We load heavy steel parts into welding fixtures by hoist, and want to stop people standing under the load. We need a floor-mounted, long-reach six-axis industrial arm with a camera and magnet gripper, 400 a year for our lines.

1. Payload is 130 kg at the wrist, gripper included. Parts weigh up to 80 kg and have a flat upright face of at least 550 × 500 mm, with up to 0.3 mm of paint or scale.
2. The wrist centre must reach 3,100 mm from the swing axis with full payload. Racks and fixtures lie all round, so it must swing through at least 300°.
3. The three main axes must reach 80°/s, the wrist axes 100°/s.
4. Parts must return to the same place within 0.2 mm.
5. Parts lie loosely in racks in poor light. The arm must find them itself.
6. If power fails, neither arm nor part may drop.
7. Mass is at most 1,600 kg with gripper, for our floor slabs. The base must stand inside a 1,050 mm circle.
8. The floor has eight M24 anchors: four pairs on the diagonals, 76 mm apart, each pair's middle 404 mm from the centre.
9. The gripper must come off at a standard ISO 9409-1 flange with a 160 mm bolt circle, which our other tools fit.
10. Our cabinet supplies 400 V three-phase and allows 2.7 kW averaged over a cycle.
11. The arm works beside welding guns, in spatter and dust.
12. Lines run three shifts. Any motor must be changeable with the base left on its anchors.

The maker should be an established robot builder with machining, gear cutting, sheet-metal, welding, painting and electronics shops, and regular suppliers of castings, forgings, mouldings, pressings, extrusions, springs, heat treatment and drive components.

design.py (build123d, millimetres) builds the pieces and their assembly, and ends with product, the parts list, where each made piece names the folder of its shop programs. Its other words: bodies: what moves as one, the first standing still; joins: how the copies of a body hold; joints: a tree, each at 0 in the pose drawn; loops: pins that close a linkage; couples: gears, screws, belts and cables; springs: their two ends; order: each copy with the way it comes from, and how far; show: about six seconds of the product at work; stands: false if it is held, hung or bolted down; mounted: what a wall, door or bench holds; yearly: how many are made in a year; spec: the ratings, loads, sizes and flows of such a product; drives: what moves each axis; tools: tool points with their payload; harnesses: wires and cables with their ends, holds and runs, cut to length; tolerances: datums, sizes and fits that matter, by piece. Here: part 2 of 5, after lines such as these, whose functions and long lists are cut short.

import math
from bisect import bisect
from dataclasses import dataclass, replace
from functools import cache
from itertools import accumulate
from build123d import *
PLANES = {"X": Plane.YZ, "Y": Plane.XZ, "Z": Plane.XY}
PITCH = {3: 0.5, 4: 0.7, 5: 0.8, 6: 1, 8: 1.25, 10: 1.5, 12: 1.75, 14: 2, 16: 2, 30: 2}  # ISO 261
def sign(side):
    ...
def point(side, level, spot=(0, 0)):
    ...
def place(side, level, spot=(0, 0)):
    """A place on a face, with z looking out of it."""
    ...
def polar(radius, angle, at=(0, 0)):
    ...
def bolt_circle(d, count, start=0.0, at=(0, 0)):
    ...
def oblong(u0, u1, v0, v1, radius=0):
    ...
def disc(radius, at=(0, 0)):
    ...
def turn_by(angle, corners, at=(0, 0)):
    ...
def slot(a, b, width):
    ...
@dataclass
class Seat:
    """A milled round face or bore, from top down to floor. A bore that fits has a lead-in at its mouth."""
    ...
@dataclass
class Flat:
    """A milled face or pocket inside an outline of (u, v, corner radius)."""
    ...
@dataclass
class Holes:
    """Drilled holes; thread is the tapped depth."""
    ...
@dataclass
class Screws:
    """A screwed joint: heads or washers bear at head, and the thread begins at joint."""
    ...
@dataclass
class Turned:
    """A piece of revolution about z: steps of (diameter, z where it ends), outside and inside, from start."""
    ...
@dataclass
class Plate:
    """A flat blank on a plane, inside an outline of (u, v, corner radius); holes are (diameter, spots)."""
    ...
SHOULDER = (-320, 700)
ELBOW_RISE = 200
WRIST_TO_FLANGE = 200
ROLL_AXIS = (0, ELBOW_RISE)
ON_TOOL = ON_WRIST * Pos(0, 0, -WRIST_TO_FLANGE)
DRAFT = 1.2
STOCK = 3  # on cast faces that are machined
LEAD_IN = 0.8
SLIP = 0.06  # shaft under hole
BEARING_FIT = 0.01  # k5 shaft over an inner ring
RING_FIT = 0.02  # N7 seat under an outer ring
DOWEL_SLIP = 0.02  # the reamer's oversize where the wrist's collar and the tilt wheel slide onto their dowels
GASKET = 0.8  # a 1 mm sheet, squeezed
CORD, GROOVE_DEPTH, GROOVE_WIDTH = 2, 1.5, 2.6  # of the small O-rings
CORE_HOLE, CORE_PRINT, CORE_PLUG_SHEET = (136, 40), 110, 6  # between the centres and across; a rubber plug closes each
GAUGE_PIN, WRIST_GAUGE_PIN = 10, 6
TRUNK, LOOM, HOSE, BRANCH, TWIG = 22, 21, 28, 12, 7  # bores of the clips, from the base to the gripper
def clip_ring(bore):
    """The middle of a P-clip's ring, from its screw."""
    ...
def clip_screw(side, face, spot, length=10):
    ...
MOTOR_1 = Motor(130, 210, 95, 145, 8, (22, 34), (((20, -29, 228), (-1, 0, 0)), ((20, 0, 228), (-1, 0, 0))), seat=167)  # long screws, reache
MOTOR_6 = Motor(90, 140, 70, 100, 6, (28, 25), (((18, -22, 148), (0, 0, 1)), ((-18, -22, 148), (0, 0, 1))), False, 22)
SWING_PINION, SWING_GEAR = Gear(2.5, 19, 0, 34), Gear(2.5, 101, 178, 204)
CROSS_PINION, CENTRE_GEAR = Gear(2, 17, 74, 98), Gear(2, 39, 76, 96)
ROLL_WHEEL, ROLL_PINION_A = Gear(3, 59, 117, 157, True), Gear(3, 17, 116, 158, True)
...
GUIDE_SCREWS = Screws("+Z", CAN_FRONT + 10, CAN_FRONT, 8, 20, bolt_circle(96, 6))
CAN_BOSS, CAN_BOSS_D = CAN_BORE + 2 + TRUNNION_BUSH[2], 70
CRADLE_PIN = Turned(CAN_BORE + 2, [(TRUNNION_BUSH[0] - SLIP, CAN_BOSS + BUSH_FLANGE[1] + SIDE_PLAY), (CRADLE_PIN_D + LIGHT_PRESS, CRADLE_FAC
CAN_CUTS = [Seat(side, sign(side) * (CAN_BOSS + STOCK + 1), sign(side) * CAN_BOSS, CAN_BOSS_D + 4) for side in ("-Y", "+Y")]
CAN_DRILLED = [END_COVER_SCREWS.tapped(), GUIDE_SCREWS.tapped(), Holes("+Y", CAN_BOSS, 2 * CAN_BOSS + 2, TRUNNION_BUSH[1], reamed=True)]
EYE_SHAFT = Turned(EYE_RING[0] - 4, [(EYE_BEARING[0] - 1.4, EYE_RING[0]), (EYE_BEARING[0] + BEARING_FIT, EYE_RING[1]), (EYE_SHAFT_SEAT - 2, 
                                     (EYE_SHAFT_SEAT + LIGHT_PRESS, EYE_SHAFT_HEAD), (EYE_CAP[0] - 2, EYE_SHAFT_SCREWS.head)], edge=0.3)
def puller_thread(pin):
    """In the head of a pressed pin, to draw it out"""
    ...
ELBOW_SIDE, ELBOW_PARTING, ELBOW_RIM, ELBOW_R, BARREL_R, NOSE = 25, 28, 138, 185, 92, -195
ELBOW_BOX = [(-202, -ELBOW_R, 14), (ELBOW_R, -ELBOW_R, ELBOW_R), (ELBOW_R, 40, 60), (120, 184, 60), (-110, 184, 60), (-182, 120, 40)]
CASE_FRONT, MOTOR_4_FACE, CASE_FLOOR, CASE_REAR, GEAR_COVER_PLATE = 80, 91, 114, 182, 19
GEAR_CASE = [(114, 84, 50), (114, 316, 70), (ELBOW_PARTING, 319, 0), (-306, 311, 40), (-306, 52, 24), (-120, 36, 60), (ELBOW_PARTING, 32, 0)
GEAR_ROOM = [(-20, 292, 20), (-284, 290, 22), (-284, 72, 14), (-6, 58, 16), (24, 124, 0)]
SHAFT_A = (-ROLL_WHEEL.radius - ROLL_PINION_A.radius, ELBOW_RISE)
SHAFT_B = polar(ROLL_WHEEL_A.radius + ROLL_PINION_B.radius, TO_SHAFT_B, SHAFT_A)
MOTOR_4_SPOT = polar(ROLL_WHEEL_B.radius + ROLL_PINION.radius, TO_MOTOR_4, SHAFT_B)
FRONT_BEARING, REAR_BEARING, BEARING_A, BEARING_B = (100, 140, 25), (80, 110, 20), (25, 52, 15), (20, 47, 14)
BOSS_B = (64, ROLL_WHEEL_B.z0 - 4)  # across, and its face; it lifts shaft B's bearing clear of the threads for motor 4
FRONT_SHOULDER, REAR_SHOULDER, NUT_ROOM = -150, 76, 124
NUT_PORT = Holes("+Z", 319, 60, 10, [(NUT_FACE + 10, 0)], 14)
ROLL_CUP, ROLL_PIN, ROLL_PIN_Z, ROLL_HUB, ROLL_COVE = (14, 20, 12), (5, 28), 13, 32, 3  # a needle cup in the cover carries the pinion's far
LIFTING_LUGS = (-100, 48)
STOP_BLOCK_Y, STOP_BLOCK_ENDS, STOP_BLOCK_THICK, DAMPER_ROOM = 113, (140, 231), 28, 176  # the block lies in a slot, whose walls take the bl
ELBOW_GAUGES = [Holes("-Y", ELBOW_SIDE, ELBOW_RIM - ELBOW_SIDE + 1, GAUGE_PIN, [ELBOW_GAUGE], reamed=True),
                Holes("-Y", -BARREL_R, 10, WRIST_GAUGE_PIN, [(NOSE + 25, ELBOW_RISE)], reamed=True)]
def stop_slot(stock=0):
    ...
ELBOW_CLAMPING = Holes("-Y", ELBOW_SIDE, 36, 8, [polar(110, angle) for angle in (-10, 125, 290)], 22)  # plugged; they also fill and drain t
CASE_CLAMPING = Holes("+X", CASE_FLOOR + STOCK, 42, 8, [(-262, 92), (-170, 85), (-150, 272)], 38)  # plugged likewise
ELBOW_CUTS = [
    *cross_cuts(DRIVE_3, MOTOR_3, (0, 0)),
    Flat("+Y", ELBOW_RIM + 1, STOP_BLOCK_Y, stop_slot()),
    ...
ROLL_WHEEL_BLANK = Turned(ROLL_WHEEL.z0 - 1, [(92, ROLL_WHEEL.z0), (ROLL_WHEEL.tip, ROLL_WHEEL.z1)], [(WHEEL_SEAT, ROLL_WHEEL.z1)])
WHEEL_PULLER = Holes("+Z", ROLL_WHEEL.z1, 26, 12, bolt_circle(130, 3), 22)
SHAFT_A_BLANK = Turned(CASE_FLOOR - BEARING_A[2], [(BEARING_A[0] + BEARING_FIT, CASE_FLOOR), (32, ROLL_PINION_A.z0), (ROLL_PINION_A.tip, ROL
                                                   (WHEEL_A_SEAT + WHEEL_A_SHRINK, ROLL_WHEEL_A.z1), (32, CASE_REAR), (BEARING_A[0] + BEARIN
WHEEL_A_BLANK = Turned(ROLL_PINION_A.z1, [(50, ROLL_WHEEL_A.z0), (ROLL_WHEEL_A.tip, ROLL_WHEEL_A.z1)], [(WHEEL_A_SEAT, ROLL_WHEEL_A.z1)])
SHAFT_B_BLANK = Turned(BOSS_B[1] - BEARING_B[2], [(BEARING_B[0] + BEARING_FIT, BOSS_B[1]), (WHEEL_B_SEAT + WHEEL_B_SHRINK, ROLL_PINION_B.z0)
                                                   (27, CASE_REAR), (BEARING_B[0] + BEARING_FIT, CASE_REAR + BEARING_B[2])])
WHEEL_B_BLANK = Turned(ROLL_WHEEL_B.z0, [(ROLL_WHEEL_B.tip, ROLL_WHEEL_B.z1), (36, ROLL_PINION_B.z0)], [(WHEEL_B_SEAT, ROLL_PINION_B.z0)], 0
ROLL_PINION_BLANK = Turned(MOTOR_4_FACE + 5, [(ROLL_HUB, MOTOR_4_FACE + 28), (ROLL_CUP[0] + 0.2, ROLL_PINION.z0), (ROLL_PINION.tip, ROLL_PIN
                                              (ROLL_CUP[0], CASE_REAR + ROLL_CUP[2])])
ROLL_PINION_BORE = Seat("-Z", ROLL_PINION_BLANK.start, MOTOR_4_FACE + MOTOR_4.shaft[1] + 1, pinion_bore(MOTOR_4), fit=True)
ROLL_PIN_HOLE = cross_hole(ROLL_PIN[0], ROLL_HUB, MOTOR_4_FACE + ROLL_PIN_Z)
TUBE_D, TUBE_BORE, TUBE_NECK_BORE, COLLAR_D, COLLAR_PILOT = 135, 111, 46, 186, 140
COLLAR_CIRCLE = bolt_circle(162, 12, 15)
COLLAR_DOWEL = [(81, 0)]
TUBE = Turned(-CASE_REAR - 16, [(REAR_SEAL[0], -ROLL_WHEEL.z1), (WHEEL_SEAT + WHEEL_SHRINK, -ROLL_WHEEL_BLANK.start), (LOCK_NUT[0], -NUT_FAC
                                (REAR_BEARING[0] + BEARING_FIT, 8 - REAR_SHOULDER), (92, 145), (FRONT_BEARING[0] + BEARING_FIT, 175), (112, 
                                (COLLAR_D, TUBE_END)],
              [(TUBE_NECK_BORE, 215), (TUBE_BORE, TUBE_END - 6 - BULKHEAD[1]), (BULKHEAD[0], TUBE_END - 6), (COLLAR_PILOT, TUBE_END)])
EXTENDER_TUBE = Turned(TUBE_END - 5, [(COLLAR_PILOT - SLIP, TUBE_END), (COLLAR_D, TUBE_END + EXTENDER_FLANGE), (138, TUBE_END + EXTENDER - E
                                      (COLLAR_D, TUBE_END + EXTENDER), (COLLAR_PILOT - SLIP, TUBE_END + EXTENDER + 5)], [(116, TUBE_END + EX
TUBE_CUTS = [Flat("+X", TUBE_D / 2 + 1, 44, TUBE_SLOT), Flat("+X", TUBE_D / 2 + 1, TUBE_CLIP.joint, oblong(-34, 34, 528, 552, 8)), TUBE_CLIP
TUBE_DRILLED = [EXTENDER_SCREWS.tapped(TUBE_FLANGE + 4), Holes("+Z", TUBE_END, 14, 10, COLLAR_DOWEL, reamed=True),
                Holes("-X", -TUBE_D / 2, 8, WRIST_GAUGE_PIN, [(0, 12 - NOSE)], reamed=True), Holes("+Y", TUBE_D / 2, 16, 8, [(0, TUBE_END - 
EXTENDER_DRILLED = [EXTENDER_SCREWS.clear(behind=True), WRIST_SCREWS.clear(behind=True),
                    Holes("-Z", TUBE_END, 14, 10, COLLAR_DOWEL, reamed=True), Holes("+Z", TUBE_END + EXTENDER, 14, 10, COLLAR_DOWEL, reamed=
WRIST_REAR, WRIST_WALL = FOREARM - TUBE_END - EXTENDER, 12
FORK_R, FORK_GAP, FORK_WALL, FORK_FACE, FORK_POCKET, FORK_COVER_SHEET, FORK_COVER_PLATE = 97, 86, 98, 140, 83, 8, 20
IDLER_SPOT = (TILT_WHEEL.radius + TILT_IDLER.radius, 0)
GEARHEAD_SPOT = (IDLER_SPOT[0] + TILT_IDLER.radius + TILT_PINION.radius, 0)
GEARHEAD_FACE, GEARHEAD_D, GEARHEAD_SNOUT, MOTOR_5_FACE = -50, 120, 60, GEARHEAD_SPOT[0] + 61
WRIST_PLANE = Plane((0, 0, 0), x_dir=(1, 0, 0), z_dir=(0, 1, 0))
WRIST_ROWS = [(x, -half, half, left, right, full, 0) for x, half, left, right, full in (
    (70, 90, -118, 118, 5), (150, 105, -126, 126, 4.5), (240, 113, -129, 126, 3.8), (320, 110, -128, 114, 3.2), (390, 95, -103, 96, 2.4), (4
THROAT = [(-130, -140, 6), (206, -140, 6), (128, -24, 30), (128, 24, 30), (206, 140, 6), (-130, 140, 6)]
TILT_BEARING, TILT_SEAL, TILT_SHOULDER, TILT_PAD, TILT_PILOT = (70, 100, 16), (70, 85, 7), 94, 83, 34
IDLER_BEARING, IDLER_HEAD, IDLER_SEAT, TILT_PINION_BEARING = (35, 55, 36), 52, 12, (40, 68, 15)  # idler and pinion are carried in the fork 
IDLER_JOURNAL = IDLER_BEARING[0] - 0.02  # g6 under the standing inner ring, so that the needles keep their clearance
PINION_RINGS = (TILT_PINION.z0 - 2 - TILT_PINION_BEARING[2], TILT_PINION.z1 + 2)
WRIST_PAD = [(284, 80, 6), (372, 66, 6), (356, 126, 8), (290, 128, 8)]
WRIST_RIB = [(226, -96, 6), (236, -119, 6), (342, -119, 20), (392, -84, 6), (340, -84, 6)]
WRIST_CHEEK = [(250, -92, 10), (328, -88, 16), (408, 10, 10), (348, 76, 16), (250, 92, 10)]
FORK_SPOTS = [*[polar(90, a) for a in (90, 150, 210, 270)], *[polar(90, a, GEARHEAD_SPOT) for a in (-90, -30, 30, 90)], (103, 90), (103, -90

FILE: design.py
FORK_DOWELS = Holes("-Y", -FORK_FACE, 13, 8, [(-90, 0), polar(90, 0, GEARHEAD_SPOT)], reamed=True)
FORK_SCREWS = [Screws(side, sign(side) * (FORK_FACE + GASKET + cover), sign(side) * FORK_FACE, 5, length, FORK_SPOTS)
               for side, cover, length in (("-Y", FORK_COVER_PLATE, 30), ("+Y", FORK_COVER_SHEET, 16))]
WRIST_DRESS_SCREWS = Screws("+Z", FORK_COVER_SHEET, FORK_COVER_SHEET, 6, 8, [(70, -35), (242, 0)])  # close the threads for a process cable's bracket
GEARHEAD_SCREWS = Screws("-Y", -88, GEARHEAD_FACE, 8, 50, bolt_circle(94, 6, 30, GEARHEAD_SPOT))
WRIST_PORT, WRIST_PORT_Z = (262, 52), 118
HOOD_SCREWS = Screws("+Z", WRIST_PORT_Z + GASKET + 4, WRIST_PORT_Z, 5, 12, [(WRIST_PORT[0], WRIST_PORT[1] + y) for y in (-28, 28)])
WRIST_CLIP = clip_screw("+Y", FORK_WALL, (118, -clip_ring(BRANCH).X))
FORK_CLAMPING = Holes("-Y", -FORK_WALL, 22, 8, [polar(71, angle, GEARHEAD_SPOT) for angle in (-50, 0, 50)], 18)  # plugged
NECK_CLAMPING = Holes("-X", THROAT[2][0], 14, 8, [(y, 0) for y in (-36, -12, 12, 36)], 12)  # hold it on the mill; plugged
WRIST_CUTS = [cut for side, screws in zip(("-Y", "+Y"), FORK_SCREWS) for s in [sign(side)] for cut in (
    Flat(side, s * (FORK_FACE + STOCK + 1), s * FORK_FACE, slot((0, 0), GEARHEAD_SPOT, 2 * FORK_R + 10)),
    Seat(side, s * (TILT_SHOULDER + 14), s * TILT_SHOULDER, TILT_BEARING[1] - RING_FIT, fit=True),
    Seat(side, s * TILT_SHOULDER, s * (FORK_GAP - 1), TILT_SEAL[1], fit=True),
    screws.tapped())]
WRIST_CUTS += [
    Seat("-Y", -TILT_PINION.z0 - STOCK - 1, -TILT_PINION.z0, IDLER_HEAD + 6, [IDLER_SPOT]),
    Seat("-Y", -TILT_PINION.z0, IDLER_SEAT - TILT_PINION.z0, IDLER_JOURNAL - 0.03, [IDLER_SPOT], fit=True),
    Seat("-Y", -FORK_WALL, -PINION_RINGS[0], TILT_PINION_BEARING[1] - RING_FIT, [GEARHEAD_SPOT], fit=True),
    Seat("-Y", -PINION_RINGS[0], GEARHEAD_FACE - 10, GEARHEAD_SNOUT, [GEARHEAD_SPOT], fit=True),
    Seat("-Y", -FORK_WALL - 1, GEARHEAD_SCREWS.head, 15, GEARHEAD_SCREWS.spots),
    GEARHEAD_SCREWS.clear(over=STOCK + 1),
    FORK_DOWELS,
    Seat("+Y", GEARHEAD_FACE + STOCK + 1, GEARHEAD_FACE, GEARHEAD_D + 2, [GEARHEAD_SPOT]),
    WRIST_CLIP.tapped(14),
    Flat("+Y", WRIST_PORT[1] + 40, WRIST_PORT[1] - 38, oblong(WRIST_PORT[0] - 42, WRIST_PORT[0] + 42, WRIST_PORT_Z, WRIST_PORT_Z + 24, 11)),
    Seat("+X", WRIST_REAR + 8, WRIST_REAR, COLLAR_D + 6),
    Seat("+X", WRIST_REAR, WRIST_REAR - 6, COLLAR_PILOT, fit=True),
    Holes("+X", WRIST_REAR, 33.5, 12, COLLAR_CIRCLE, 30),
    Holes("+X", WRIST_REAR, 14, 10 + DOWEL_SLIP, COLLAR_DOWEL, reamed=True),
]
WRIST_DRILLED = [HOOD_SCREWS.tapped(), Holes("+Z", WRIST_PORT_Z + 4, 44, 36, [WRIST_PORT]), Holes("-X", -FORK_R - 1, 9, WRIST_GAUGE_PIN, [(FORK_WALL - 3, 0)], reamed=True)]
TILT_HUB_END = TILT_SHOULDER + TILT_BEARING[2]
TILT_WHEEL_BLANK = Turned(TILT_PAD - 5, [(TILT_PILOT - SLIP, TILT_PAD), (TILT_BEARING[0] + BEARING_FIT, TILT_WHEEL.z0), (TILT_WHEEL.tip, TILT_WHEEL.z1)],
                          [(20, 118), (68, TILT_WHEEL.z1)])
TILT_WHEEL_SCREWS = Screws("+Z", 118, TILT_PAD, 8, 50, bolt_circle(52, 4, 30) + bolt_circle(52, 4, 60))
TILT_DOWELS = Holes("-Z", TILT_PAD, 14, 10 + DOWEL_SLIP, bolt_circle(52, 4), reamed=True)
SHIM = 0.5  # chosen at assembly, to preload both tilt bearings
TRUNNION_BLANK = Turned(TILT_PAD - 5, [(TILT_PILOT - SLIP, TILT_PAD), (TILT_BEARING[0] + BEARING_FIT, TILT_HUB_END + SHIM), (79, TILT_HUB_END + 4)],
                        [(26, 93), (62, TILT_HUB_END + 4)])
TRUNNION_SCREWS = Screws("+Z", 93, TILT_PAD, 8, 25, bolt_circle(47, 6))
TILT_IDLER_BLANK = Turned(TILT_IDLER.z0, [(TILT_IDLER.tip, TILT_IDLER.z1)], [(IDLER_BEARING[1] - RING_FIT, TILT_IDLER.z1)])
SPLINE = (6, 28, 32, 7)  # ISO 14: count, minor and major diameter, width
TILT_PINION_BLANK = Turned(PINION_RINGS[0], [(TILT_PINION_BEARING[0] + BEARING_FIT, TILT_PINION.z0 - 2), (48, TILT_PINION.z0), (TILT_PINION.tip, TILT_PINION.z1), (48, PINION_RINGS[1]),
                                             (TILT_PINION_BEARING[0] + BEARING_FIT, PINION_RINGS[1] + TILT_PINION_BEARING[2])], [(SPLINE[1], PINION_RINGS[1] + TILT_PINION_BEARING[2])])
IDLER_PIN = Turned(TILT_PINION.z0 - IDLER_SEAT + 0.5, [(IDLER_JOURNAL, TILT_PINION.z0 + IDLER_BEARING[2]), (IDLER_HEAD - RING_FIT, FORK_FACE + IDLER_SEAT - 1),
                                                       (IDLER_HEAD - 3, FORK_FACE + IDLER_SEAT)], edge=0.3)
TILT_R, TILT_BORE, TILT_TOP, TILT_FLANGE, TILT_FACE, TURN_SPIGOT, TURN_FLANGE_D = 80, 62, 66, -124, -146, 145, 188
MOTOR_6_FACE, TURN_FACE, DISC_BACK, DISC_HUB, TURN_O_RING, CAP_HEIGHT = -96, -170, -178, 136, (140, 3), 52
TURN_SCREWS = Screws("-Z", TILT_FACE - 20, TILT_FACE, 8, 40, bolt_circle(162, 8, 22.5), True)
CAP_SCREWS = Screws("+Z", TILT_TOP + GASKET + 6, TILT_TOP, 5, 16, bolt_circle(134, 8, 22.5))
CENTRING, CENTRING_DEPTH = 100, 6  # ISO 9409-1-160-11-M12; the screws' heads leave 8 of the centring bore free
DISC = Turned(-WRIST_TO_FLANGE, [(200, DISC_BACK), (DISC_HUB, TURN_FACE), (40 - SLIP, TURN_FACE + 4)], [(CENTRING, DISC_BACK), (20, TURN_FACE + 4)], 1)
DISC_SCREWS = Screws("-Z", DISC_BACK, TURN_FACE, 14, 25, bolt_circle(72, 6))
CENTRING_RING = Turned(-CENTRING_DEPTH, [(CENTRING - SLIP, CENTRING_DEPTH)], [(88, CENTRING_DEPTH)])
TOOL_DOWEL = Holes("-Z", -WRIST_TO_FLANGE, 14, 12, [(80, 0)], reamed=True)
TIE_SCREWS = Screws("+Y", MOTOR_6.side / 2 + 1.5, MOTOR_6.side / 2, 3, 6, [(x, MOTOR_6.length - 10) for x in (-14, 14)])
TIE_NECK = MOTOR_6.length + 16
TURN_INPUT = 38
WIRE_TUBE = (20, 1, TURN_FACE + 6, MOTOR_6_FACE + MOTOR_6.length + 3)  # outside, wall, from, to

# ---------------------------------------------------------------- gripper: the origin is on the flange

TOOL_HALF, TOOL_TOP, TOOL_BOTTOM, TOOL_SHEET, TOOL_BEND, DECK_PLATE = 240, 40, -115, 5, 8, 12
TOOL_SEAM, TOOL_CORNER, TOOL_REAR, TOOL_THROAT, TOOL_FRONT, TOOL_INNER, TOOL_TAIL = 65, 105, 192, -330, -474, 188, -4
BAR_Y, BAR_WIDTH, BAR_Z, POST_PLATE, YOKE_DEPTH, YOKE_WALL, YOKE_LEG, BAR_CAP = 214, 56, (-305, 97), 12, 54, 10, 8, 10
BAR_MID, BAR_LENGTH = sum(BAR_Z) / 2, BAR_Z[1] - BAR_Z[0]
POLE_WIDTH, POLE_LENGTH, TILE = 24, 370, 2.5
COIL_TURNS, COIL_OHMS, RELEASE_AMPERE_TURNS = 167, 1.95, 1515  # the two coils lie in series; 4% off that current leaves 17 N a bar
# Each bar floats on six pairs of rubber mounts, so that its own pull lays it flat on the part however the weldment has drawn
MOUNT_NECK, MOUNT_D, MOUNT_COLLAR = 12, 18, 4.5
TOOL_SIDE = [(TOOL_SEAM, TOOL_BOTTOM, 0), (TOOL_SEAM, TOOL_TOP, 0), (-410, TOOL_TOP, 6), (TOOL_FRONT + 4, BAR_Z[1], 0), (TOOL_FRONT, BAR_Z[1], 0), (TOOL_FRONT, TOOL_BOTTOM, 0)]
TOOL_SCREWS = Screws("-Z", -DECK_PLATE, 0, 12, 30, bolt_circle(160, 12)[1:])
LAMPS = [(x, y) for x in (-215, -45) for y in (-150, 150)] + [(-235, 0), (105, -95), (105, 95), (-125, 0)]
CAMERA_SPOT, PILLAR, LAMP_SHEET = (0, 0), 100, 3
PILLARS = Screws("-Z", -DECK_PLATE, -DECK_PLATE, 6, 8, [(165, 0), *[(x, y) for x in (40, -300, -440) for y in (-BAR_Y, BAR_Y)]])
CAMERA_SCREWS = Screws("-Z", TOOL_BOTTOM, TOOL_BOTTOM + LAMP_SHEET, 4, 10, bolt_circle(64, 4, 45, CAMERA_SPOT))
ON_POSTS = [ON_TOOL * place("-X", TOOL_FRONT - POST_PLATE, (y, BAR_MID)) for y in (-BAR_Y, BAR_Y)]
ON_BARS = [post * Pos(0, 0, MOUNT_COLLAR) for post in ON_POSTS]  # z looks out of the pole faces
YOKE_SCREWS = Screws("-Z", -POST_PLATE - 2 * MOUNT_COLLAR, 0, 6, 30, [(x, y) for x in (-11, 11) for y in (-180, 60, 180)])
POLE_SCREWS = Screws("-Z", 0, YOKE_WALL + TILE, 5, 20, [(0, y) for y in (-150, 30, 150)])
BAR_CAP_SCREWS = [Screws(side, sign(side) * (BAR_LENGTH / 2 + BAR_CAP), sign(side) * BAR_LENGTH / 2, 4, 20, [(x, 6) for x in (-21, 21)]) for side in ("-Y", "+Y")]
COIL_LEAD = (16, -30)

# ---------------------------------------------------------------- boards

BOARD, SPACER = 1.6, 10
MEASURING_BOARD, BRAKE_BOARD, TOOL_BOARD = (140, 70), (116, 50), (110, 80)
BRAKE_OHMS = 40
LAMP_PLUGS = [(x, y) for y in (-33, 33) for x in (-30, -12, 6, 24)]
BOARD_SPOTS = {MEASURING_BOARD: (-365, 488), BRAKE_BOARD: (-325, 415), TOOL_BOARD: (-215, 0)}
BUTTONS = [(16 * (k - 2.5), 14) for k in range(6)]
BATTERY_SPOT = (-295, 362)


def board_holes(size, at=(0, 0)):
    return [(at[0] + u * (size[0] / 2 - 5), at[1] + v * (size[1] / 2 - 5)) for u in (-1, 1) for v in (-1, 1)]


COVER_SPACERS = Screws("+Y", COVER_FACE, COVER_FACE, 3, 4, [spot for size in (MEASURING_BOARD, BRAKE_BOARD) for spot in board_holes(size, BOARD_SPOTS[size])])
DECK_SPACERS = Screws("-Z", -DECK_PLATE, -DECK_PLATE, 3, 4, board_holes(TOOL_BOARD, BOARD_SPOTS[TOOL_BOARD]))
BATTERY_SCREWS = Screws("+Y", COVER_FACE + 2, COVER_FACE, 3, 6, [(BATTERY_SPOT[0] + x, BATTERY_SPOT[1]) for x in (-34, 34)])
ON_BOARD = {size: place("+Y", COVER_FACE + SPACER, BOARD_SPOTS[size]) for size in (MEASURING_BOARD, BRAKE_BOARD)}
ON_BOARD[TOOL_BOARD] = ON_TOOL * place("-Z", -DECK_PLATE - SPACER, BOARD_SPOTS[TOOL_BOARD])

# ---------------------------------------------------------------- shaping


def rounded(corners):
    """Where the arc at each corner of (x, y, radius) starts, turns and ends."""
    spots, ends = [Vector(*corner[:2]) for corner in corners], []
    for k, (spot, corner) in enumerate(zip(spots, corners)):
        back, on = (spots[k - 1] - spot).normalized(), (spots[(k + 1) % len(spots)] - spot).normalized()
        half, radius = math.acos(back.dot(on)) / 2, corner[2]
        middle = spot + (back + on).normalized() * (radius / math.sin(half) - radius)
        ends.append((spot + back * (radius / math.tan(half)), middle, spot + on * (radius / math.tan(half))))
    return ends


def outline(corners):
    ends, edges = rounded(corners), []
    for k, (a, middle, b) in enumerate(ends):
        if (a - ends[k - 1][2]).length > 1e-6:
            edges.append(Edge.make_line(ends[k - 1][2], a))
        if corners[k][2]:
            edges.append(Edge.make_three_point_arc(a, middle, b))
    face = Face(Wire(edges))
    return face if face.normal_at().Z > 0 else outline(corners[::-1])


def prism(corners, axis, lo, hi):
    return Solid.extrude(Pos(point(axis, lo)) * (PLANES[axis] * outline(corners)), point(axis, hi - lo))


def drafted(corners, lo, hi, parting=0, edge=0, axis="Y"):
    """A cast body from lo to hi along the pull, widest at the parting, with its free edges rounded."""
    plane = PLANES[axis]
    way, halves = plane.z_dir.dot(point(axis, 1)), []
    for height in (way * (end - parting) for end in (lo, hi) if end != parting):
        half = Solid.extrude_taper(outline(corners), (0, 0, abs(height)), DRAFT)
        if edge:
            half = half.fillet(edge, half.edges().group_by(Axis.Z)[-1])
        halves.append(half if height > 0 else half.mirror(Plane.XY))
    return Pos(point(axis, parting)) * (plane * (halves[0] + halves[1:]))


def spun(profile, at=Location()):
    """A body of revolution about z through (radius, z) or (radius, z, corner radius)."""
    return at * Solid.revolve(Plane.XZ * outline([(*corner, 0)[:3] for corner in profile]), 360, Axis.Z)


def rod(d, side, lo, hi, spot=(0, 0)):
    return place("+" + side[-1], min(lo, hi), spot) * Solid.make_cylinder(d / 2, abs(hi - lo))


def core_hole(over=0.0):
    length, width = CORE_HOLE
    return slot((-length / 2, 0), (length / 2, 0), width + over)


def between(z0, z1, radius):
    """What lies between the drafted ends of a round casting that is parted on y = 0."""
    lean = round(radius * math.tan(math.radians(DRAFT)) / 2, 1)
    return drafted(oblong(-radius - 10, radius + 10, z0 - lean, z1 + lean), -radius - 1, radius + 1)


def contour(start, steps, edge, inside=False):
    """The (radius, z) line of turned steps, with a chamfer on each free edge."""
    out, line, z0 = -1 if inside else 1, [], start
    for k, (d, z1) in enumerate(steps):
        before, after = (out * (d - steps[j][0]) / 2 if 0 <= j < len(steps) else math.inf for j in (k - 1, k + 1))
        first, last = min(edge, max(before, 0)), min(edge, max(after, 0))
        line += [(d / 2 - out * first, z0)] * (first > 0) + [(d / 2, z0 + first), (d / 2, z1 - last)] + [(d / 2 - out * last, z1)] * (last > 0)
        z0 = z1
    return line


def turned(blank, at=Location()):
    bore = contour(blank.start, blank.inside, blank.edge, True) or [(0, blank.start), (0, blank.outside[-1][1])]
    return spun(contour(blank.start, blank.outside, blank.edge) + bore[::-1], at)


def removed(cut):
    """The metal that a seat, flat or set of holes takes away."""
    if isinstance(cut, Flat):
        return [prism(cut.corners, cut.side[1], *sorted((cut.top, cut.floor)))]
    r = cut.d / 2
    if isinstance(cut, Seat):
        depth, core = abs(cut.top - cut.floor), cut.island / 2
        mouth = [(r, -LEAD_IN), (r + LEAD_IN, 0)] if cut.fit else [(r, 0)]
        profile = [(core, 0), (core, -depth), (r, -depth), *mouth]
    else:
        core = round(cut.d - PITCH[cut.d], 1) / 2 if cut.thread else r
        wall = [(core, -cut.thread), (r, -cut.thread)] if cut.thread else []
        profile = [(0, 0), (0, -cut.depth - core * math.tan(math.radians(31))), (core, -cut.depth), *wall, (r, 0)]
    return [spun(profile, place(cut.side, cut.top, spot)) for spot in cut.spots]


def machine(*cuts):
    """Takes seats, flats and holes out of the part being built."""
    for cut in cuts:
        add(removed(cut), mode=Mode.SUBTRACT)


def hollow(*rooms):
    for room in rooms:
        add(room, mode=Mode.SUBTRACT)


def cut_teeth(gear):
    """Cuts the gaps that a hob with a tip radius of a quarter module leaves."""
    m, pitch, angle = gear.module, gear.radius, math.radians(20)
    half, nose = math.pi / 4 * m + gear.thinning / 2, m / 4
    land, base = half - m * math.tan(angle) - nose / math.cos(angle), pitch * math.cos(angle)
    flank = []
    for slope in (math.radians(a) for a in (0, 35, 55, 64)):
        along, deep = m * math.tan(slope) + nose * math.sin(slope), pitch - m - nose * math.cos(slope)
        flank.append((math.hypot(along, deep), math.atan2(along, deep) + (land - m * math.tan(slope)) / pitch))
    low, high = max(flank[-1][0] + 0.2 * m, base + 0.02 * m), pitch + 1.4 * m
    for radius in (low + (high - low) * k / 5 for k in range(6)):
        roll = math.acos(base / radius)
        flank.append((radius, half / pitch + math.tan(roll) - roll - math.tan(angle) + angle))
    left, right = ([Vector(*polar(r, way * math.degrees(a)), gear.z0) for r, a in flank] for way in (1, -1))
    rim = Wire([Edge.make_spline(left), Edge.make_line(left[-1], right[-1]), Edge.make_spline(right), Edge.make_line(right[0], left[0])])
    gap = Solid.extrude(Face(rim), (0, 0, gear.z1 - gear.z0))
    add([gap.rotate(Axis.Z, 360 * k / gear.teeth) for k in range(gear.teeth)], mode=Mode.SUBTRACT)


def loft_section(x, y0, y1, z0, z1, n, mid, slope):
    """The outline across X at x: y0 to y1 wide at height mid, z0 to z1 high; n is 2 for an ellipse and 6 for nearly square, above and below."""
    y, half, edges = (y0 + y1) / 2, (y1 - y0) / 2, []
    for high, power in zip((z1 - mid, z0 - mid), n):
        lean = slope * abs(high)
        turns = [k * math.pi / 400 for k in range(401)]
        rise = [abs(math.sin(t)) ** (2 / power) if 0 < k < 400 else 0 for k, t in enumerate(turns)]
        fine = [Vector(x, y + (half - lean * r) * math.copysign(abs(math.cos(t)) ** (2 / power), math.cos(t)), mid + high * r) for t, r in zip(turns, rise)]
        run = [0, *accumulate((b - a).length for a, b in zip(fine, fine[1:]))]
        spots = [(bisect(run, s := run[-1] * k / 24) - 1, s) for k in range(1, 24)]
        points = [fine[0], *(fine[i] + (fine[i + 1] - fine[i]) * ((s - run[i]) / (run[i + 1] - run[i])) for i, s in spots), fine[-1]]
        ways = [Vector(0, -lean, way * high).normalized() * (run[-1] / 24) for way in (1, -1)]
        edges.append(Edge.make_spline(points, ways, parameters=list(range(25)), scale=False))
    return Wire(edges)


def even(rows, count=20):
    """Rows at even steps, on curves that pass through the given ones and never overshoot them."""
    flat = [(*r[:5], *(r[5] if isinstance(r[5], tuple) else (r[5], r[5])), r[6]) for r in rows]
    steps = [b[0] - a[0] for a, b in zip(flat, flat[1:])]
    rates = [[(v - u) / h for u, v in zip(a, b)] for a, b, h in zip(flat, flat[1:], steps)]
    slopes = [rates[0], *([2 * p * q / (p + q) if p * q > 0 else 0 for p, q in zip(a, b)] for a, b in zip(rates, rates[1:])), rates[-1]]
    out = []
    for i in range(count):
        s, k = i * sum(steps) / (count - 1), 0
        while k < len(steps) - 1 and s > steps[k]:
            s, k = s - steps[k], k + 1
        t, h = s / steps[k], steps[k]
        r = [(1 + 2 * t) * (1 - t) ** 2 * a + t * (1 - t) ** 2 * h * p + t * t * (3 - 2 * t) * b + t * t * (t - 1) * h * q
             for a, b, p, q in zip(flat[k], flat[k + 1], slopes[k], slopes[k + 1])]
        out.append((*r[:5], (r[5], r[6]), r[7]))
    return out


def lofted(rows, at, wall=0):
    """A smooth cast body through rows (x, y0, y1, z0, z1, n, mid), or with wall the room inside it."""
    rows = [(x, y0 + wall, y1 - wall, z0 + wall, z1 - wall, n, mid) for x, y0, y1, z0, z1, n, mid in rows]
    return Solid.make_loft([at * loft_section(*row, math.tan(math.radians(2 * DRAFT))) for row in even(rows)])


# ---------------------------------------------------------------- castings: skin with its stock, cored rooms, machining


@cache
def base_skin():
    with BuildPart() as foot:
        add(drafted(oblong(NECK_R + 42, 420, -FOOT_WIDTH / 2 + 2, FOOT_WIDTH / 2 - 2, 8), -STOCK, FOOT_TOP + 5, -STOCK, axis="Z"))
        add(prism([(200, -STOCK, 0), (418, -STOCK, 0), (356, FOOT_TOP - 4, 30), (280, FOOT_TOP, 60), (200, BASE_RIM - 4, 0)], "Y", -100, 100), mode=Mode.INTERSECT)
        inner = FOOT_WIDTH / 2 - FOOT_RIB + 4
        hollow(drafted(oblong(BASE_R - 16, 520, -inner, inner, 12), FOOT_PLATE, FOOT_TOP + 6, FOOT_TOP + 6, axis="Z"))
        add(drafted(oblong(300, FOOT_REACH, -FOOT_WIDTH / 2, FOOT_WIDTH / 2, 56), -STOCK, FOOT_PLATE + STOCK, -STOCK, 4, "Z"))
    with BuildPart() as skin:
        add(spun([(0, -STOCK), (BASE_R, -STOCK), (BASE_R - 4, BASE_RIM, 10), (NECK_R + 30, BASE_TOP), (0, BASE_TOP)]))
        add([foot.part.rotate(Axis.Z, angle) for angle in FOOT_ANGLES])
        add(drafted(oblong(PANEL_BOSS, -290, -100, 100, 12), -STOCK, BASE_RIM + 10, -STOCK, 6, "Z"))
    return skin.part


@cache
def base_rooms():
    inside, pad, bore = BASE_R - BASE_WALL, SWING_FLANGE / 2 + 3, SWING_SPIGOT / 2
    boss = prism(oblong(STOP_PIN_SPOT[0] - STOP_PIN_BOSS / 2, -pad - 4, -STOP_PIN_BOSS, STOP_PIN_BOSS, 10), "Z", STOP_PIN_FACE + STOP_PIN.start - 8, BASE_RIM)
    return [spun([(0, -40), (inside - 1, -40), (inside, -STOCK), (inside - 3, 130, 12), (pad + 26, 132, 14), (pad + 24, BASE_DECK - 40, 14), (bore + 2, BASE_DECK - 40, 3),
                  (bore + 2, BASE_DECK - 22), (bore - STOCK, BASE_DECK - 18), (bore - STOCK, BASE_DECK + STOCK), (pad, BASE_DECK + STOCK), (pad, BASE_TOP + 1), (pad - 1, BASE_TOP + 30), (0, BASE_TOP + 30)]) - boss,
            prism(PANEL_WINDOW, "X", PANEL_FACE - 1, -280),
            prism(oblong(-87, 87, PANEL_Z - 59, PANEL_Z + 59, 10), "X", PANEL_BOSS - 5, PANEL_FACE)]


def make_base():
    with BuildPart() as base:
        add(base_skin())
        hollow(*base_rooms())
        machine(*BASE_DRILLED, *BASE_CUTS)
    return base.part


def cross_rooms(drive, at, rim, tunnel):
    """The cored rooms of axis 2 or 3: the reducer's recess, the pinion's sleeve, and the chamber in which the hose turns off the axis."""
    face, recess, pilot = drive.face, drive.flange_d / 2 + 3, drive.spigot_d / 2 - STOCK
    chamber = [face + level for level in CHAMBER]
    return [spun([(0, face + OIL_WALL), (pilot, face + OIL_WALL), (pilot, face + CASE_SEAT + STOCK), (recess, face + CASE_SEAT + STOCK), (recess, rim + 5), (0, rim + 5)],
                 place("+Y", 0, at)),
            rod(42, "Y", face - STOCK - 1, face + OIL_WALL + 1, drive.motor_spot(at)),
            rod(PIPE_SEAT - 2 * STOCK, "Y", face + CHAMBER[1] - 1, face + OIL_WALL + 1, at),
            rod(136, "Y", *chamber, drive.motor_spot(at)) - rod(60, "Y", *chamber, drive.motor_spot(at)),
            prism(slot(at, polar(tunnel, drive.hose_angle, at), 50), "Y", *chamber)]


@cache
def frame_skin():
    boss, low, behind = DRIVE_2.motor_spot(SHOULDER), SWING_FACE - STOCK, DAMPER_THICK - FRAME_RIGHT * math.tan(math.radians(DRAFT))
    with BuildPart() as skin:
        add(spun([(0, low - 6), (NECK_R - 10, low - 6), (TABLE_R, SWING_FACE + 14, 8), (TABLE_R, TABLE_RIM, 8), (150, 298, 30), (113, TABLE_TOP + 1), (0, TABLE_TOP + 1)]))
        add(between(low - 2, TABLE_TOP - 2, TABLE_R), mode=Mode.INTERSECT)
        add(drafted(oblong(-238, -120, low - 2, 280, 8), -82, 82, edge=5))  # round motor 1
        add(drafted(oblong(NECK_R + 8, SWING_LUG[0], NECK_Z + 14, SWING_LUG[1], 5), -18, 18, edge=3))  # stop lug
        add(drafted(oblong(NECK_R - 10, SWING_LUG[0] - 12, SWING_FACE + 2, SWING_LUG[1] - 2, 6), -40, 40, edge=4))  # its root
        add(drafted(FRAME_BOX, FRAME_LEFT, FRAME_RIGHT - 2, edge=5))
        add(drafted(CHEEK, 0, FRAME_CHEEK, edge=3))
        add(drafted(FRAME_DISC, *FRAME_DISC_Y, edge=6))
        add(drafted(disc(FRAME_RING, SHOULDER), 0, FRAME_RIGHT, edge=2))
        for corners in SHOULDER_STOP.beyond([(-26, behind, 4), (28, behind, 4), (16, 76, 4), (0, 71, 4), (-27, 37, 4)]):
            add(drafted(corners, 0, FRAME_RIGHT + DAMPER_HEIGHT))  # abutment
        add(drafted(disc(MOTOR_BOSS, boss), DRIVE_2.face - STOCK, 0))
        add(drafted(oblong(SHOULDER[0] - 38, SHOULDER[0] + 38, 550, 680, 8), DRIVE_2.face + 2, 0, edge=5))  # over the hose
        add(drafted(CRADLE, BALANCER_Y - CRADLE_FACE - STOCK, BALANCER_Y + CRADLE_FACE + STOCK))
    return skin.part


@cache
def frame_rooms():
    left, wall = FRAME_LEFT + FRAME_WALL, FRAME_CLIP.joint
    return [
        prism(FRAME_HOLLOW, "Y", left, FRAME_RIGHT - FRAME_WALL) - rod(2 * FRAME_RING - 36, "Y", wall, FRAME_RIGHT, SHOULDER),
        prism(CHEEK_HOLLOW, "Y", 0, FRAME_CHEEK - FRAME_WALL),
        prism(MOTOR_BAY, "Z", 200, 440),
        prism(oblong(-150, -94, -112, 116, 12), "Z", 200, 254),
        prism(oblong(BAY_FRONT, BAY_REAR, left, 69, 16), "Z", 430, SWING_FACE + MOTOR_1.length + MOTOR_LIFT),
        spun([(0, 200), (SWING_PILOT / 2 - STOCK, 200), (SWING_PILOT / 2 - STOCK, 238), (168, 238, 8), (168, 266, 8), (100, 306, 8), (36, 306, 6), (36, 340), (0, 340)])
        & prism(oblong(FRAME_REAR, 200, -108, 108), "Z", 190, 350),
        *[prism(window, "Y", FRAME_LEFT - 1, left + 16) for window in (FRAME_WINDOW, MOTOR_WINDOW)],
        AT_FRAME_SLOT * prism(core_hole(), "Z", -FRAME_WALL - 1, 1),
        rod(34, "Z", 545, 575, MOTOR_2_PORT),
        *cross_rooms(DRIVE_2, SHOULDER, FRAME_RIGHT, 150),
        *[prism(oblong(-106, 106, SHELF + STOCK, 340, 10), "Y", *sorted((s * (SHELF_Y - 2), s * (TABLE_R + 5)))) - prism(GUSSET, "Y", -SHELF_Y - 14, SHELF_Y + 14)
          for s in (-1, 1)],
        AT_CRADLE_BAR * prism(oblong(-CRADLE_GAP, CRADLE_GAP, 0, 300, CRADLE_BLEND), "X", -170, 90),
        rod(CRADLE_PIN_D - 2 * STOCK, "Y", -100, 310, TRUNNION),
    ]

def make_frame():
    with BuildPart() as frame:
        add(frame_skin())
        hollow(*frame_rooms())
        machine(*FRAME_DRILLED, *FRAME_CUTS)
    return frame.part


@cache
def lower_arm_skin():
    half, inner, outer = SHOULDER_STOP.lug / 2 + 1.5, ELBOW_STOP.radius - 12, ELBOW_STOP.radius + 17
    first, last = ELBOW_STOP.beyond([(*polar(radius, ELBOW_DAMPER_ARC, ELBOW_DAMPER_AXIS), 0) for radius in (100, 220)])
    with BuildPart() as skin:
        add(lofted(ARM_ROWS, ARM_PLANE))
        lower, upper = (spun([(0, ARM_INNER), (radius - 1, ARM_INNER, 5), (radius, ARM_PARTING), (radius - 2, ARM_OUTER + STOCK, 10), (0, ARM_OUTER + STOCK)], place("+Y", 0, at))
                        for at, radius, _, _ in ARM_HUBS)
        add(upper)
        add(lower - prism(oblong(-200, 200, SEAM - 12, 200), "Y", ARM_PARTING + 20, 300))
        for flat in (ARM_FLAT, ELBOW_FLAT):
            add(drafted(flat, ARM_PARTING, ARM_OUTER + STOCK, ARM_PARTING, 6))
        add(drafted(oblong(-26, 26, -ARM_HUBS[0][1] - 0.5, -170, 3), ARM_INNER + 7, ARM_PARTING + 4, ARM_PARTING))  # gate pad
        add(drafted(disc(EYE_BOSS, EYE_SPOT), ARM_INNER - 2, ARM_OUTER + STOCK - 1, ARM_PARTING, 3))
        add(drafted(turn_by(STOP_LUG_ANGLE, oblong(166, SHOULDER_STOP.radius + DAMPER_WIDE / 2 + 2, -half, half, 7)), STOP_LUG_END, ARM_PARTING + 10, ARM_PARTING, 2))  # stop lug
        add(spun([(inner, -2), (outer, -2), (outer - 1, ELBOW_DAMPER_HEIGHT - 1, 2), (inner + 1, ELBOW_DAMPER_HEIGHT - 1, 2)], place("-Y", ARM_INNER, ELBOW_STOP.at))
            & drafted(first + last[::-1], ARM_INNER - ELBOW_DAMPER_HEIGHT, ARM_INNER + 3, ARM_INNER))  # the rib that both dampers of axis 3 lean on
    return skin.part


@cache
def lower_arm_rooms():
    beam = lofted(ARM_ROWS, ARM_PLANE, ARM_WALL) - [rod(2 * radius - 16, "Y", 0, 300, at) for at, radius, _, _ in ARM_HUBS]
    beam -= [rod(36, "Y", DRESS_SCREWS.head - 14, 300, spot) for spot in DRESS_SCREWS.spots] + [rod(2 * EYE_BOSS - 2, "Y", 0, 300, EYE_SPOT)]
    beam -= rod(26, "Y", 0, ARM_INNER + 28, *ARM_GAUGES[1].spots)
    rooms = [max(beam.solids(), key=lambda solid: solid.volume), *[at * prism(core_hole(), "Z", -2 * ARM_WALL, CORE_PRINT) for at in AT_ARM_WINDOWS],
             rod(EYE_SHAFT_SEAT - 2 * STOCK, "Y", 0, 300, EYE_SPOT), rod(EYE_CAP[0] - 2 * STOCK, "Y", EYE_SHAFT_HEAD + STOCK, 300, EYE_SPOT)]
    for at, _, drive, way in ARM_HUBS:
        face, web, case, pilot = drive.output_face, drive.web + STOCK, drive.barrel_d / 2 + 4, drive.output_d / 2 - STOCK
        rooms.append(spun([(0, ARM_INNER - 5), (case, ARM_INNER - 5), (case, face - 7, 3), (pilot, face - 7), (pilot, face - STOCK), (62, face - STOCK), (58, face + 2),
                           (28, face + 2), (34, web, 5), (HUB_POCKET, web, 12), (HUB_POCKET, ARM_OUTER + 8), (0, ARM_OUTER + 8)], place("+Y", 0, at))
                     - prism(oblong(-100, 100, SEAM - 22, SEAM), "Y", web, 300))
        rooms.append(prism(slot(polar(120, way, at), polar(215, way - 14 * (way < 180), at), 56), "Y", web + 1, ARM_OUTER - 16))
    return rooms


def make_lower_arm():
    with BuildPart() as arm:
        add(lower_arm_skin())
        hollow(*lower_arm_rooms())
        machine(ARM_CLAMPING, *ARM_CUTS, *ARM_GAUGES)
    return arm.part


@cache
def elbow_skin():
    top, bottom = ELBOW_RISE + BARREL_R, ELBOW_RISE - BARREL_R
    barrel = [(-BARREL_R, bottom + 1, 88), (ELBOW_PARTING, bottom - 2, 0), (BARREL_R + 4, bottom, 66), (BARREL_R + 4, top, 66), (ELBOW_PARTING, top + 2, 0), (-BARREL_R, top - 1, 88)]
    with BuildPart() as skin:
        add(drafted(ELBOW_BOX, ELBOW_SIDE, ELBOW_RIM, ELBOW_PARTING, 2))
        add(prism(barrel, "X", NOSE - 20, CASE_FLOOR) & drafted(oblong(NOSE - 2 * STOCK, 200, 0, 400), -120, 130, ELBOW_PARTING))
        add(prism(GEAR_CASE, "X", 0, 250) & drafted(oblong(CASE_FRONT, CASE_REAR + 10, 0, 400), -320, 130, ELBOW_PARTING))
        add(drafted(disc(MOTOR_BOSS, DRIVE_3.motor_spot()), DRIVE_3.face - STOCK, ELBOW_PARTING, ELBOW_PARTING))
        add(drafted([(NOSE - 5, 240, 4), (NOSE + 46, 240, 4), (NOSE + 24, 310, 8), (NOSE - 5, 310, 4)], -50, 56, ELBOW_PARTING, 2))  # carries the guard
        for x in LIFTING_LUGS:
            add(drafted(oblong(x - 12, x + 12, 250, top + 10, 8), -40, 72, ELBOW_PARTING, 4))
    return skin.part


@cache
def elbow_rooms():
    front, rear, floor = FRONT_BEARING[1] / 2 - STOCK, REAR_BEARING[1] / 2 - STOCK - 1, CASE_FLOOR + STOCK
    return [
        spun([(0, NOSE - 10), (front, NOSE - 10), (front, FRONT_SHOULDER - STOCK), (64, FRONT_SHOULDER - STOCK), (64, -125), (rear, -95), (rear, floor),
              (ROLL_WHEEL.tip / 2 + 3, floor), (ROLL_WHEEL.tip / 2 + 3, CASE_REAR + 14), (0, CASE_REAR + 14)], place("+X", 0, ROLL_AXIS)),
        prism(GEAR_ROOM, "X", floor, CASE_REAR + 14) - rod(BOSS_B[0], "X", floor, BOSS_B[1] + STOCK, SHAFT_B),
        *[rod(d - 2 * STOCK, "X", face - width - 2, CASE_REAR, at) for (_, d, width), face, at in ((BEARING_A, CASE_FLOOR, SHAFT_A), (BEARING_B, BOSS_B[1], SHAFT_B))],
        rod(40, "X", CASE_FRONT, floor + 1, MOTOR_4_SPOT),
        *cross_rooms(DRIVE_3, (0, 0), ELBOW_RIM, 95),
        *[prism(slot(polar(near, ELBOW_STOP_ANGLE), polar(215, ELBOW_STOP_ANGLE), 60), "Y", low, 80) for near, low in ((200, 46), (160, 64))],
        prism(stop_slot(STOCK), "Y", STOP_BLOCK_Y + STOCK, ELBOW_RIM + 5),
        rod(2 * DAMPER_ROOM, "Y", DRIVE_3.flange_end, ELBOW_RIM + 5),
    ]


def make_elbow_housing():
    with BuildPart() as housing:
        add(elbow_skin())
        hollow(*elbow_rooms())
        machine(ELBOW_CLAMPING, CASE_CLAMPING, *ELBOW_CUTS, *ELBOW_GAUGES, NUT_PORT)
    return housing.part


@cache
def wrist_skin():
    r, reach = COLLAR_D / 2, FORK_FACE + STOCK
    with BuildPart() as skin:
        add(lofted(WRIST_ROWS, WRIST_PLANE))
        add(drafted(slot((0, 0), GEARHEAD_SPOT, 2 * FORK_R + 6), -reach, reach))
        add(spun([(0, WRIST_REAR - 48), (r - 12, WRIST_REAR - 46), (r, WRIST_REAR - 38, 4), (r, WRIST_REAR + 8), (0, WRIST_REAR + 8)], place("+X", 0))
            & Rot(0, 90, 0) * between(0, WRIST_REAR + STOCK, r))
        add(drafted(oblong(WRIST_PORT[0] - 28, WRIST_PORT[0] + 28, 70, WRIST_PORT_Z + 3, 6), -4, WRIST_PORT[1] + 38))  # under the hose's hood
        add(drafted(WRIST_PAD, -64, 24, edge=4))
        add(drafted(WRIST_RIB, -52, 52, edge=4))
        add(drafted(WRIST_CHEEK, -116, 0, edge=3))
    return skin.part


@cache
def wrist_rooms():
    throat_wall = prism([(x + 9, z, radius) for x, z, radius in THROAT], "Y", -150, FORK_WALL)
    gear_wall = prism(oblong(0, 316, -150, 150), "Y", -150, -FORK_GAP) + rod(GEARHEAD_D, "Y", -100, GEARHEAD_FACE + STOCK, GEARHEAD_SPOT)
    rooms = [lofted(WRIST_ROWS[:-1], WRIST_PLANE, WRIST_WALL) - throat_wall - gear_wall - prism(oblong(0, 316, -150, 150), "Y", FORK_WALL - 6, 150),
             rod(COLLAR_PILOT - 2 * STOCK, "X", 400, WRIST_REAR + 10),
             rod(2 * FORK_POCKET - 6, "Y", 40, FORK_FACE, GEARHEAD_SPOT) - throat_wall,
             rod(GEARHEAD_SNOUT - 2 * STOCK, "Y", -FORK_WALL - 1, GEARHEAD_FACE, GEARHEAD_SPOT),
             rod(GEARHEAD_SNOUT + 3, "Y", GEARHEAD_FACE - 12, 0, GEARHEAD_SPOT)]
    for s in (-1, 1):
        pocket = prism(slot((0, 0), GEARHEAD_SPOT, 2 * FORK_POCKET), "Y", *sorted((s * FORK_WALL, s * (FORK_FACE + 8))))
        rooms.append(pocket - rod(TILT_BEARING[1] + 18, "Y", 0, s * (TILT_SHOULDER + 14)) - rod(IDLER_HEAD, "Y", 0, -TILT_PINION.z0 - STOCK, IDLER_SPOT))
    return [*rooms, rod(TILT_SEAL[1] - 2 * STOCK, "Y", -120, 120), prism(THROAT, "Y", -FORK_GAP, FORK_GAP)]


def make_wrist_fork():
    with BuildPart() as fork:
        add(wrist_skin())
        hollow(*wrist_rooms())
        machine(FORK_CLAMPING, NECK_CLAMPING, *WRIST_CUTS, *WRIST_DRILLED)
    return fork.part


@cache
def can_skin():
    rear, front = CAN_REAR - STOCK, CAN_FRONT + STOCK
    drum = spun([(0, rear - 3), (CAN_RIM, rear - 3), (CAN_RIM, rear + 26, 2), (CAN_R, rear + 34, 4), (CAN_R, front - 22, 4), (CAN_RIM - 1, front - 16, 2),
                 (CAN_RIM - 1, front + 3), (0, front + 3)]) & between(rear, front, CAN_RIM)
    return drum + drafted(disc(CAN_BOSS_D / 2), -CAN_BOSS - STOCK, CAN_BOSS + STOCK, edge=2)


@cache
def can_room():
    neck = GUIDE_D / 2 - STOCK
    return spun([(0, CAN_REAR - 83), (CAN_BORE, CAN_REAR - 80), (CAN_BORE, CAN_FLOOR, 3), (SPRING_PILOT / 2, CAN_FLOOR, 2), (SPRING_PILOT / 2 - 2, CAN_HUB, 3),
                 (neck, CAN_HUB), (neck, CAN_FRONT + 60), (0, CAN_FRONT + 61)])


def make_balancer_housing():
    with BuildPart() as housing:
        add(can_skin())
        hollow(can_room())
        machine(Seat("-Z", CAN_REAR - 10, CAN_REAR, 320), Seat("+Z", CAN_FRONT + 10, CAN_FRONT, 320), Seat("+Z", CAN_FRONT, CAN_HUB - 1, GUIDE_D, fit=True))
        machine(*CAN_CUTS, *CAN_DRILLED, Seat("-Z", CAN_REAR, RING_FACE, RING_THREAD, fit=True))
    return housing.part


@cache
def tilt_skin():
    low, high, flange = TILT_FACE - STOCK, TILT_TOP + STOCK, TURN_FLANGE_D / 2 + 1
    with BuildPart() as skin:
        add(spun([(0, low - 2), (flange, low - 2), (flange, TILT_FLANGE, 2), (TILT_R, TILT_FLANGE + 8, 6), (TILT_R, 20, 100), (TILT_R - 6, high + 2), (0, high + 2)]))
        add(between(low, high, flange), mode=Mode.INTERSECT)
        add(prism(oblong(-100, 100, -200, 100), "Y", -FORK_GAP + 2, FORK_GAP - 2), mode=Mode.INTERSECT)
        add(drafted(disc(41), -TILT_PAD - STOCK, TILT_PAD + STOCK))
    return skin.part


@cache
def tilt_room():
    seat = TURN_SPIGOT / 2
    return spun([(0, TILT_FACE - 52), (seat - STOCK, TILT_FACE - 50), (seat - STOCK, TILT_FLANGE - 6), (seat + 1, TILT_FLANGE - 2), (seat + 1, MOTOR_6_FACE + 3, 2),
                 (TILT_BORE, MOTOR_6_FACE + 12, 4), (TILT_BORE, TILT_TOP - 22), (TILT_BORE - 2, TILT_TOP - 16), (TILT_BORE - 2, TILT_TOP + 50), (0, TILT_TOP + 52)])


def pad_threads(screws, side):
    return replace(screws, side=side, head=sign(side) * screws.head, joint=sign(side) * screws.joint).tapped()


TILT_CUTS = [cut for side, screws, depth in (("-Y", TILT_WHEEL_SCREWS, 5 + GROOVE_DEPTH), ("+Y", TRUNNION_SCREWS, 26)) for s in [sign(side)] for cut in (
    Seat(side, s * (TILT_PAD + STOCK + 1), s * TILT_PAD, 84),
    Seat(side, s * TILT_PAD, s * (TILT_PAD - depth), TILT_PILOT, fit=True),
    pad_threads(screws, side))] + [replace(TILT_DOWELS, side="-Y", top=-TILT_PAD, d=10)]
TILT_DRILLED = [TURN_SCREWS.tapped(), CAP_SCREWS.tapped(),
                *[Holes("-X", -radius, 8, WRIST_GAUGE_PIN, [(0, z)], reamed=True) for radius, z in ((TILT_R, 0), (TURN_FLANGE_D / 2 + 1, (TILT_FLANGE + TILT_FACE) / 2))]]


def make_tilt_housing():
    with BuildPart() as housing:
        add(tilt_skin())
        hollow(tilt_room())
        machine(Seat("-Z", TILT_FACE - 10, TILT_FACE, 200), Seat("+Z", TILT_TOP + 10, TILT_TOP, 200), Seat("-Z", TILT_FACE, TILT_FLANGE, TURN_SPIGOT, fit=True))
        machine(*TILT_CUTS, *TILT_DRILLED)
    return housing.part


# ---------------------------------------------------------------- turned pieces and gears


def lathe_piece(blank, *cuts, gear=None):
    with BuildPart() as piece:
        add(turned(blank))
        machine(*cuts)
        if gear:
            cut_teeth(gear)
    return piece.part


def make_forearm_tube():
    return lathe_piece(TUBE, *TUBE_CUTS, *TUBE_DRILLED)


def make_extender():
    return lathe_piece(EXTENDER_TUBE, *EXTENDER_DRILLED)


def make_centre_pipe():
    return lathe_piece(CENTRE_PIPE)


def make_stop_pin():
    return lathe_piece(STOP_PIN)


def make_swing_pinion():
    keyway = Flat("+Z", SWING_PINION.z1, 0, oblong(0, SWING_KEYWAY, -SWING_KEY[0] / 2, SWING_KEY[0] / 2))
    return lathe_piece(SWING_PINION_BLANK, keyway, gear=SWING_PINION)


CROSS_PIN_HOLE = cross_hole(CROSS_PIN[0], PINION_BEARING[0], CROSS_PIN_Z)


def make_cross_pinion():
    return lathe_piece(CROSS_PINION_BLANK, CROSS_PIN_HOLE, gear=CROSS_PINION)


def make_centre_gear():
    return lathe_piece(CENTRE_GEAR_BLANK, Flat("+Z", CENTRE_GEAR.z1, CENTRE_GEAR.z0, splines(INPUT_SPLINE)), gear=CENTRE_GEAR)


def make_roll_wheel():
    return lathe_piece(ROLL_WHEEL_BLANK, WHEEL_PULLER, gear=ROLL_WHEEL)


def make_roll_shaft_a():
    return lathe_piece(SHAFT_A_BLANK, gear=ROLL_PINION_A)


def make_roll_wheel_a():
    return lathe_piece(WHEEL_A_BLANK, gear=ROLL_WHEEL_A)


def make_roll_shaft_b():
    return lathe_piece(SHAFT_B_BLANK, gear=ROLL_PINION_B)


def make_roll_wheel_b():
    return lathe_piece(WHEEL_B_BLANK, gear=ROLL_WHEEL_B)


def make_roll_pinion():
    with BuildPart() as pinion:
        add(turned(ROLL_PINION_BLANK))
        shoulder = ROLL_PINION_BLANK.outside[0][1]
        fillet(pinion.edges().filter_by(GeomType.CIRCLE).filter_by_position(Axis.Z, shoulder - 0.1, shoulder + 0.1).sort_by(SortBy.RADIUS)[0], ROLL_COVE)
        machine(ROLL_PINION_BORE, ROLL_PIN_HOLE)
        cut_teeth(ROLL_PINION)
    return pinion.part


TILT_WHEEL_CUTS = [Seat("-Z", TILT_WHEEL.z0, TILT_HUB_END, 124, island=TILT_BEARING[0] + BEARING_FIT), Seat("-Z", TILT_HUB_END, TILT_HUB_END + 2, 124, island=79),
                   TILT_WHEEL_SCREWS.clear(behind=True)]


def make_tilt_wheel():
    return lathe_piece(TILT_WHEEL_BLANK, *TILT_WHEEL_CUTS, TILT_DOWELS, gear=TILT_WHEEL)


def make_tilt_idler():
    return lathe_piece(TILT_IDLER_BLANK, gear=TILT_IDLER)


def splines(spline, tip_play=0.0):
    """The outline of straight-sided splines, from inside their minor diameter. Their flanks fit without play."""
    count, minor, major, width = spline
    root, tip, half = minor / 2 - 1, major / 2 - tip_play, width / 2
    return [(*polar(across, angle + 90, polar(out, angle)), 0) for angle in range(0, 360, 360 // count) for out, across in ((root, -half), (tip, -half), (tip, half), (root, half))]


def make_tilt_pinion():
    return lathe_piece(TILT_PINION_BLANK, Flat("+Z", TILT_PINION_BLANK.outside[-1][1], TILT_PINION_BLANK.start, splines(SPLINE)), gear=TILT_PINION)


def make_idler_pin():
    return lathe_piece(IDLER_PIN)


def make_trunnion():
    return lathe_piece(TRUNNION_BLANK, TRUNNION_SCREWS.clear(behind=True))


DISC_DRILLED = [DISC_SCREWS.clear(), Holes("-Z", DISC.start, 30, 12, TOOL_SCREWS.spots, 26), TOOL_DOWEL,
                Holes("-X", -DISC.outside[0][0] / 2, 8, WRIST_GAUGE_PIN, [(0, (DISC.start + DISC_BACK) / 2)], reamed=True)]


def make_turning_disc():
    return lathe_piece(DISC, *DISC_DRILLED)


def make_centring_ring():
    return lathe_piece(CENTRING_RING)


def make_wire_tube():
    d, wall, low, high = WIRE_TUBE
    return lathe_piece(Turned(low, [(d, high)], [(d - 2 * wall, high)], 0))


def make_guide_sleeve():
    return lathe_piece(GUIDE, GUIDE_SCREWS.clear())


def make_piston():
    return lathe_piece(PISTON)


def make_retaining_ring():
    return lathe_piece(RETAINING_RING, RING_SPANNER)


def make_pull_rod():
    return lathe_piece(ROD)


def make_cradle_pin():
    return lathe_piece(CRADLE_PIN, puller_thread(CRADLE_PIN), CRADLE_SCREWS.clear())


def make_eye_shaft():
    return lathe_piece(EYE_SHAFT, puller_thread(EYE_SHAFT), EYE_SHAFT_SCREWS.clear())

def eye_outline(stock=0):
    radius, taper = EYE_R + stock, math.radians(EYE_TAPER)
    side = [((radius + y * math.sin(taper)) / math.cos(taper), y, corner) for y, corner in ((-EYE_NECK - stock, 0), (radius, radius))]
    return side + [(-x, y, corner) for x, y, corner in side[::-1]]


# The bearing is shut in between this shoulder, on the frame's side, and the shoulder of the eye shaft.
EYE_SHOULDER = EYE_RING_SET - EYE_BEARING[2] / 2
EYE_CUTS = [Seat("+Z", EYE_WIDTH / 2, EYE_SHOULDER, EYE_BEARING[1] - RING_FIT, fit=True), Seat("+Z", EYE_SHOULDER, -EYE_WIDTH / 2 - 1, EYE_BEARING[1] - 5)]
EYE_THREAD = Holes("-Y", -EYE_NECK, 37, ROD_THREAD, thread=32)
EYE_BLANK = Plate(eye_outline(), EYE_WIDTH, level=-EYE_WIDTH / 2)


def make_rod_eye():
    return plate(EYE_BLANK, *EYE_CUTS, EYE_THREAD)


def coil_spring(outside, wire, _):
    return lathe_piece(Turned(0, [(outside, SPRING_FITTED)], [(outside - 2 * wire, SPRING_FITTED)], 0))


def make_outer_spring():
    return coil_spring(*OUTER_SPRING)


def make_middle_spring():
    return coil_spring(*MIDDLE_SPRING)


def make_inner_spring():
    return coil_spring(*INNER_SPRING)


def make_core_spring():
    return coil_spring(*CORE_SPRING)


# ---------------------------------------------------------------- plates, covers and gaskets


def plate(blank, *cuts):
    with BuildPart() as piece:
        with BuildSketch(blank.plane):
            add(outline(blank.corners))
            for window in blank.windows:
                add(outline(window), mode=Mode.SUBTRACT)
            for d, spots in blank.holes:
                with Locations(*spots):
                    Circle(d / 2, mode=Mode.SUBTRACT)
        extrude(amount=blank.thickness)
        machine(*cuts)
    return piece.part


PANEL_FRONT = PANEL_SCREWS.head
POWER_CUTOUT = oblong(-43, 43, POWER_Z - 18, POWER_Z + 18, 3)
POWER_SCREWS = Screws("-X", PANEL_FRONT - 4, PANEL_FRONT, 4, 8, [(y, POWER_Z + z) for y in (-51.5, 51.5) for z in (-16, 16)])  # housing size 16B
SIGNAL_SCREWS = Screws("-X", PANEL_FRONT - 3, PANEL_FRONT, 3, 6, [spot for at in SIGNAL_SOCKETS for spot in bolt_circle(32, 4, 45, at)])
PANEL_DRILLED = [POWER_SCREWS.tapped(), SIGNAL_SCREWS.tapped(6)]
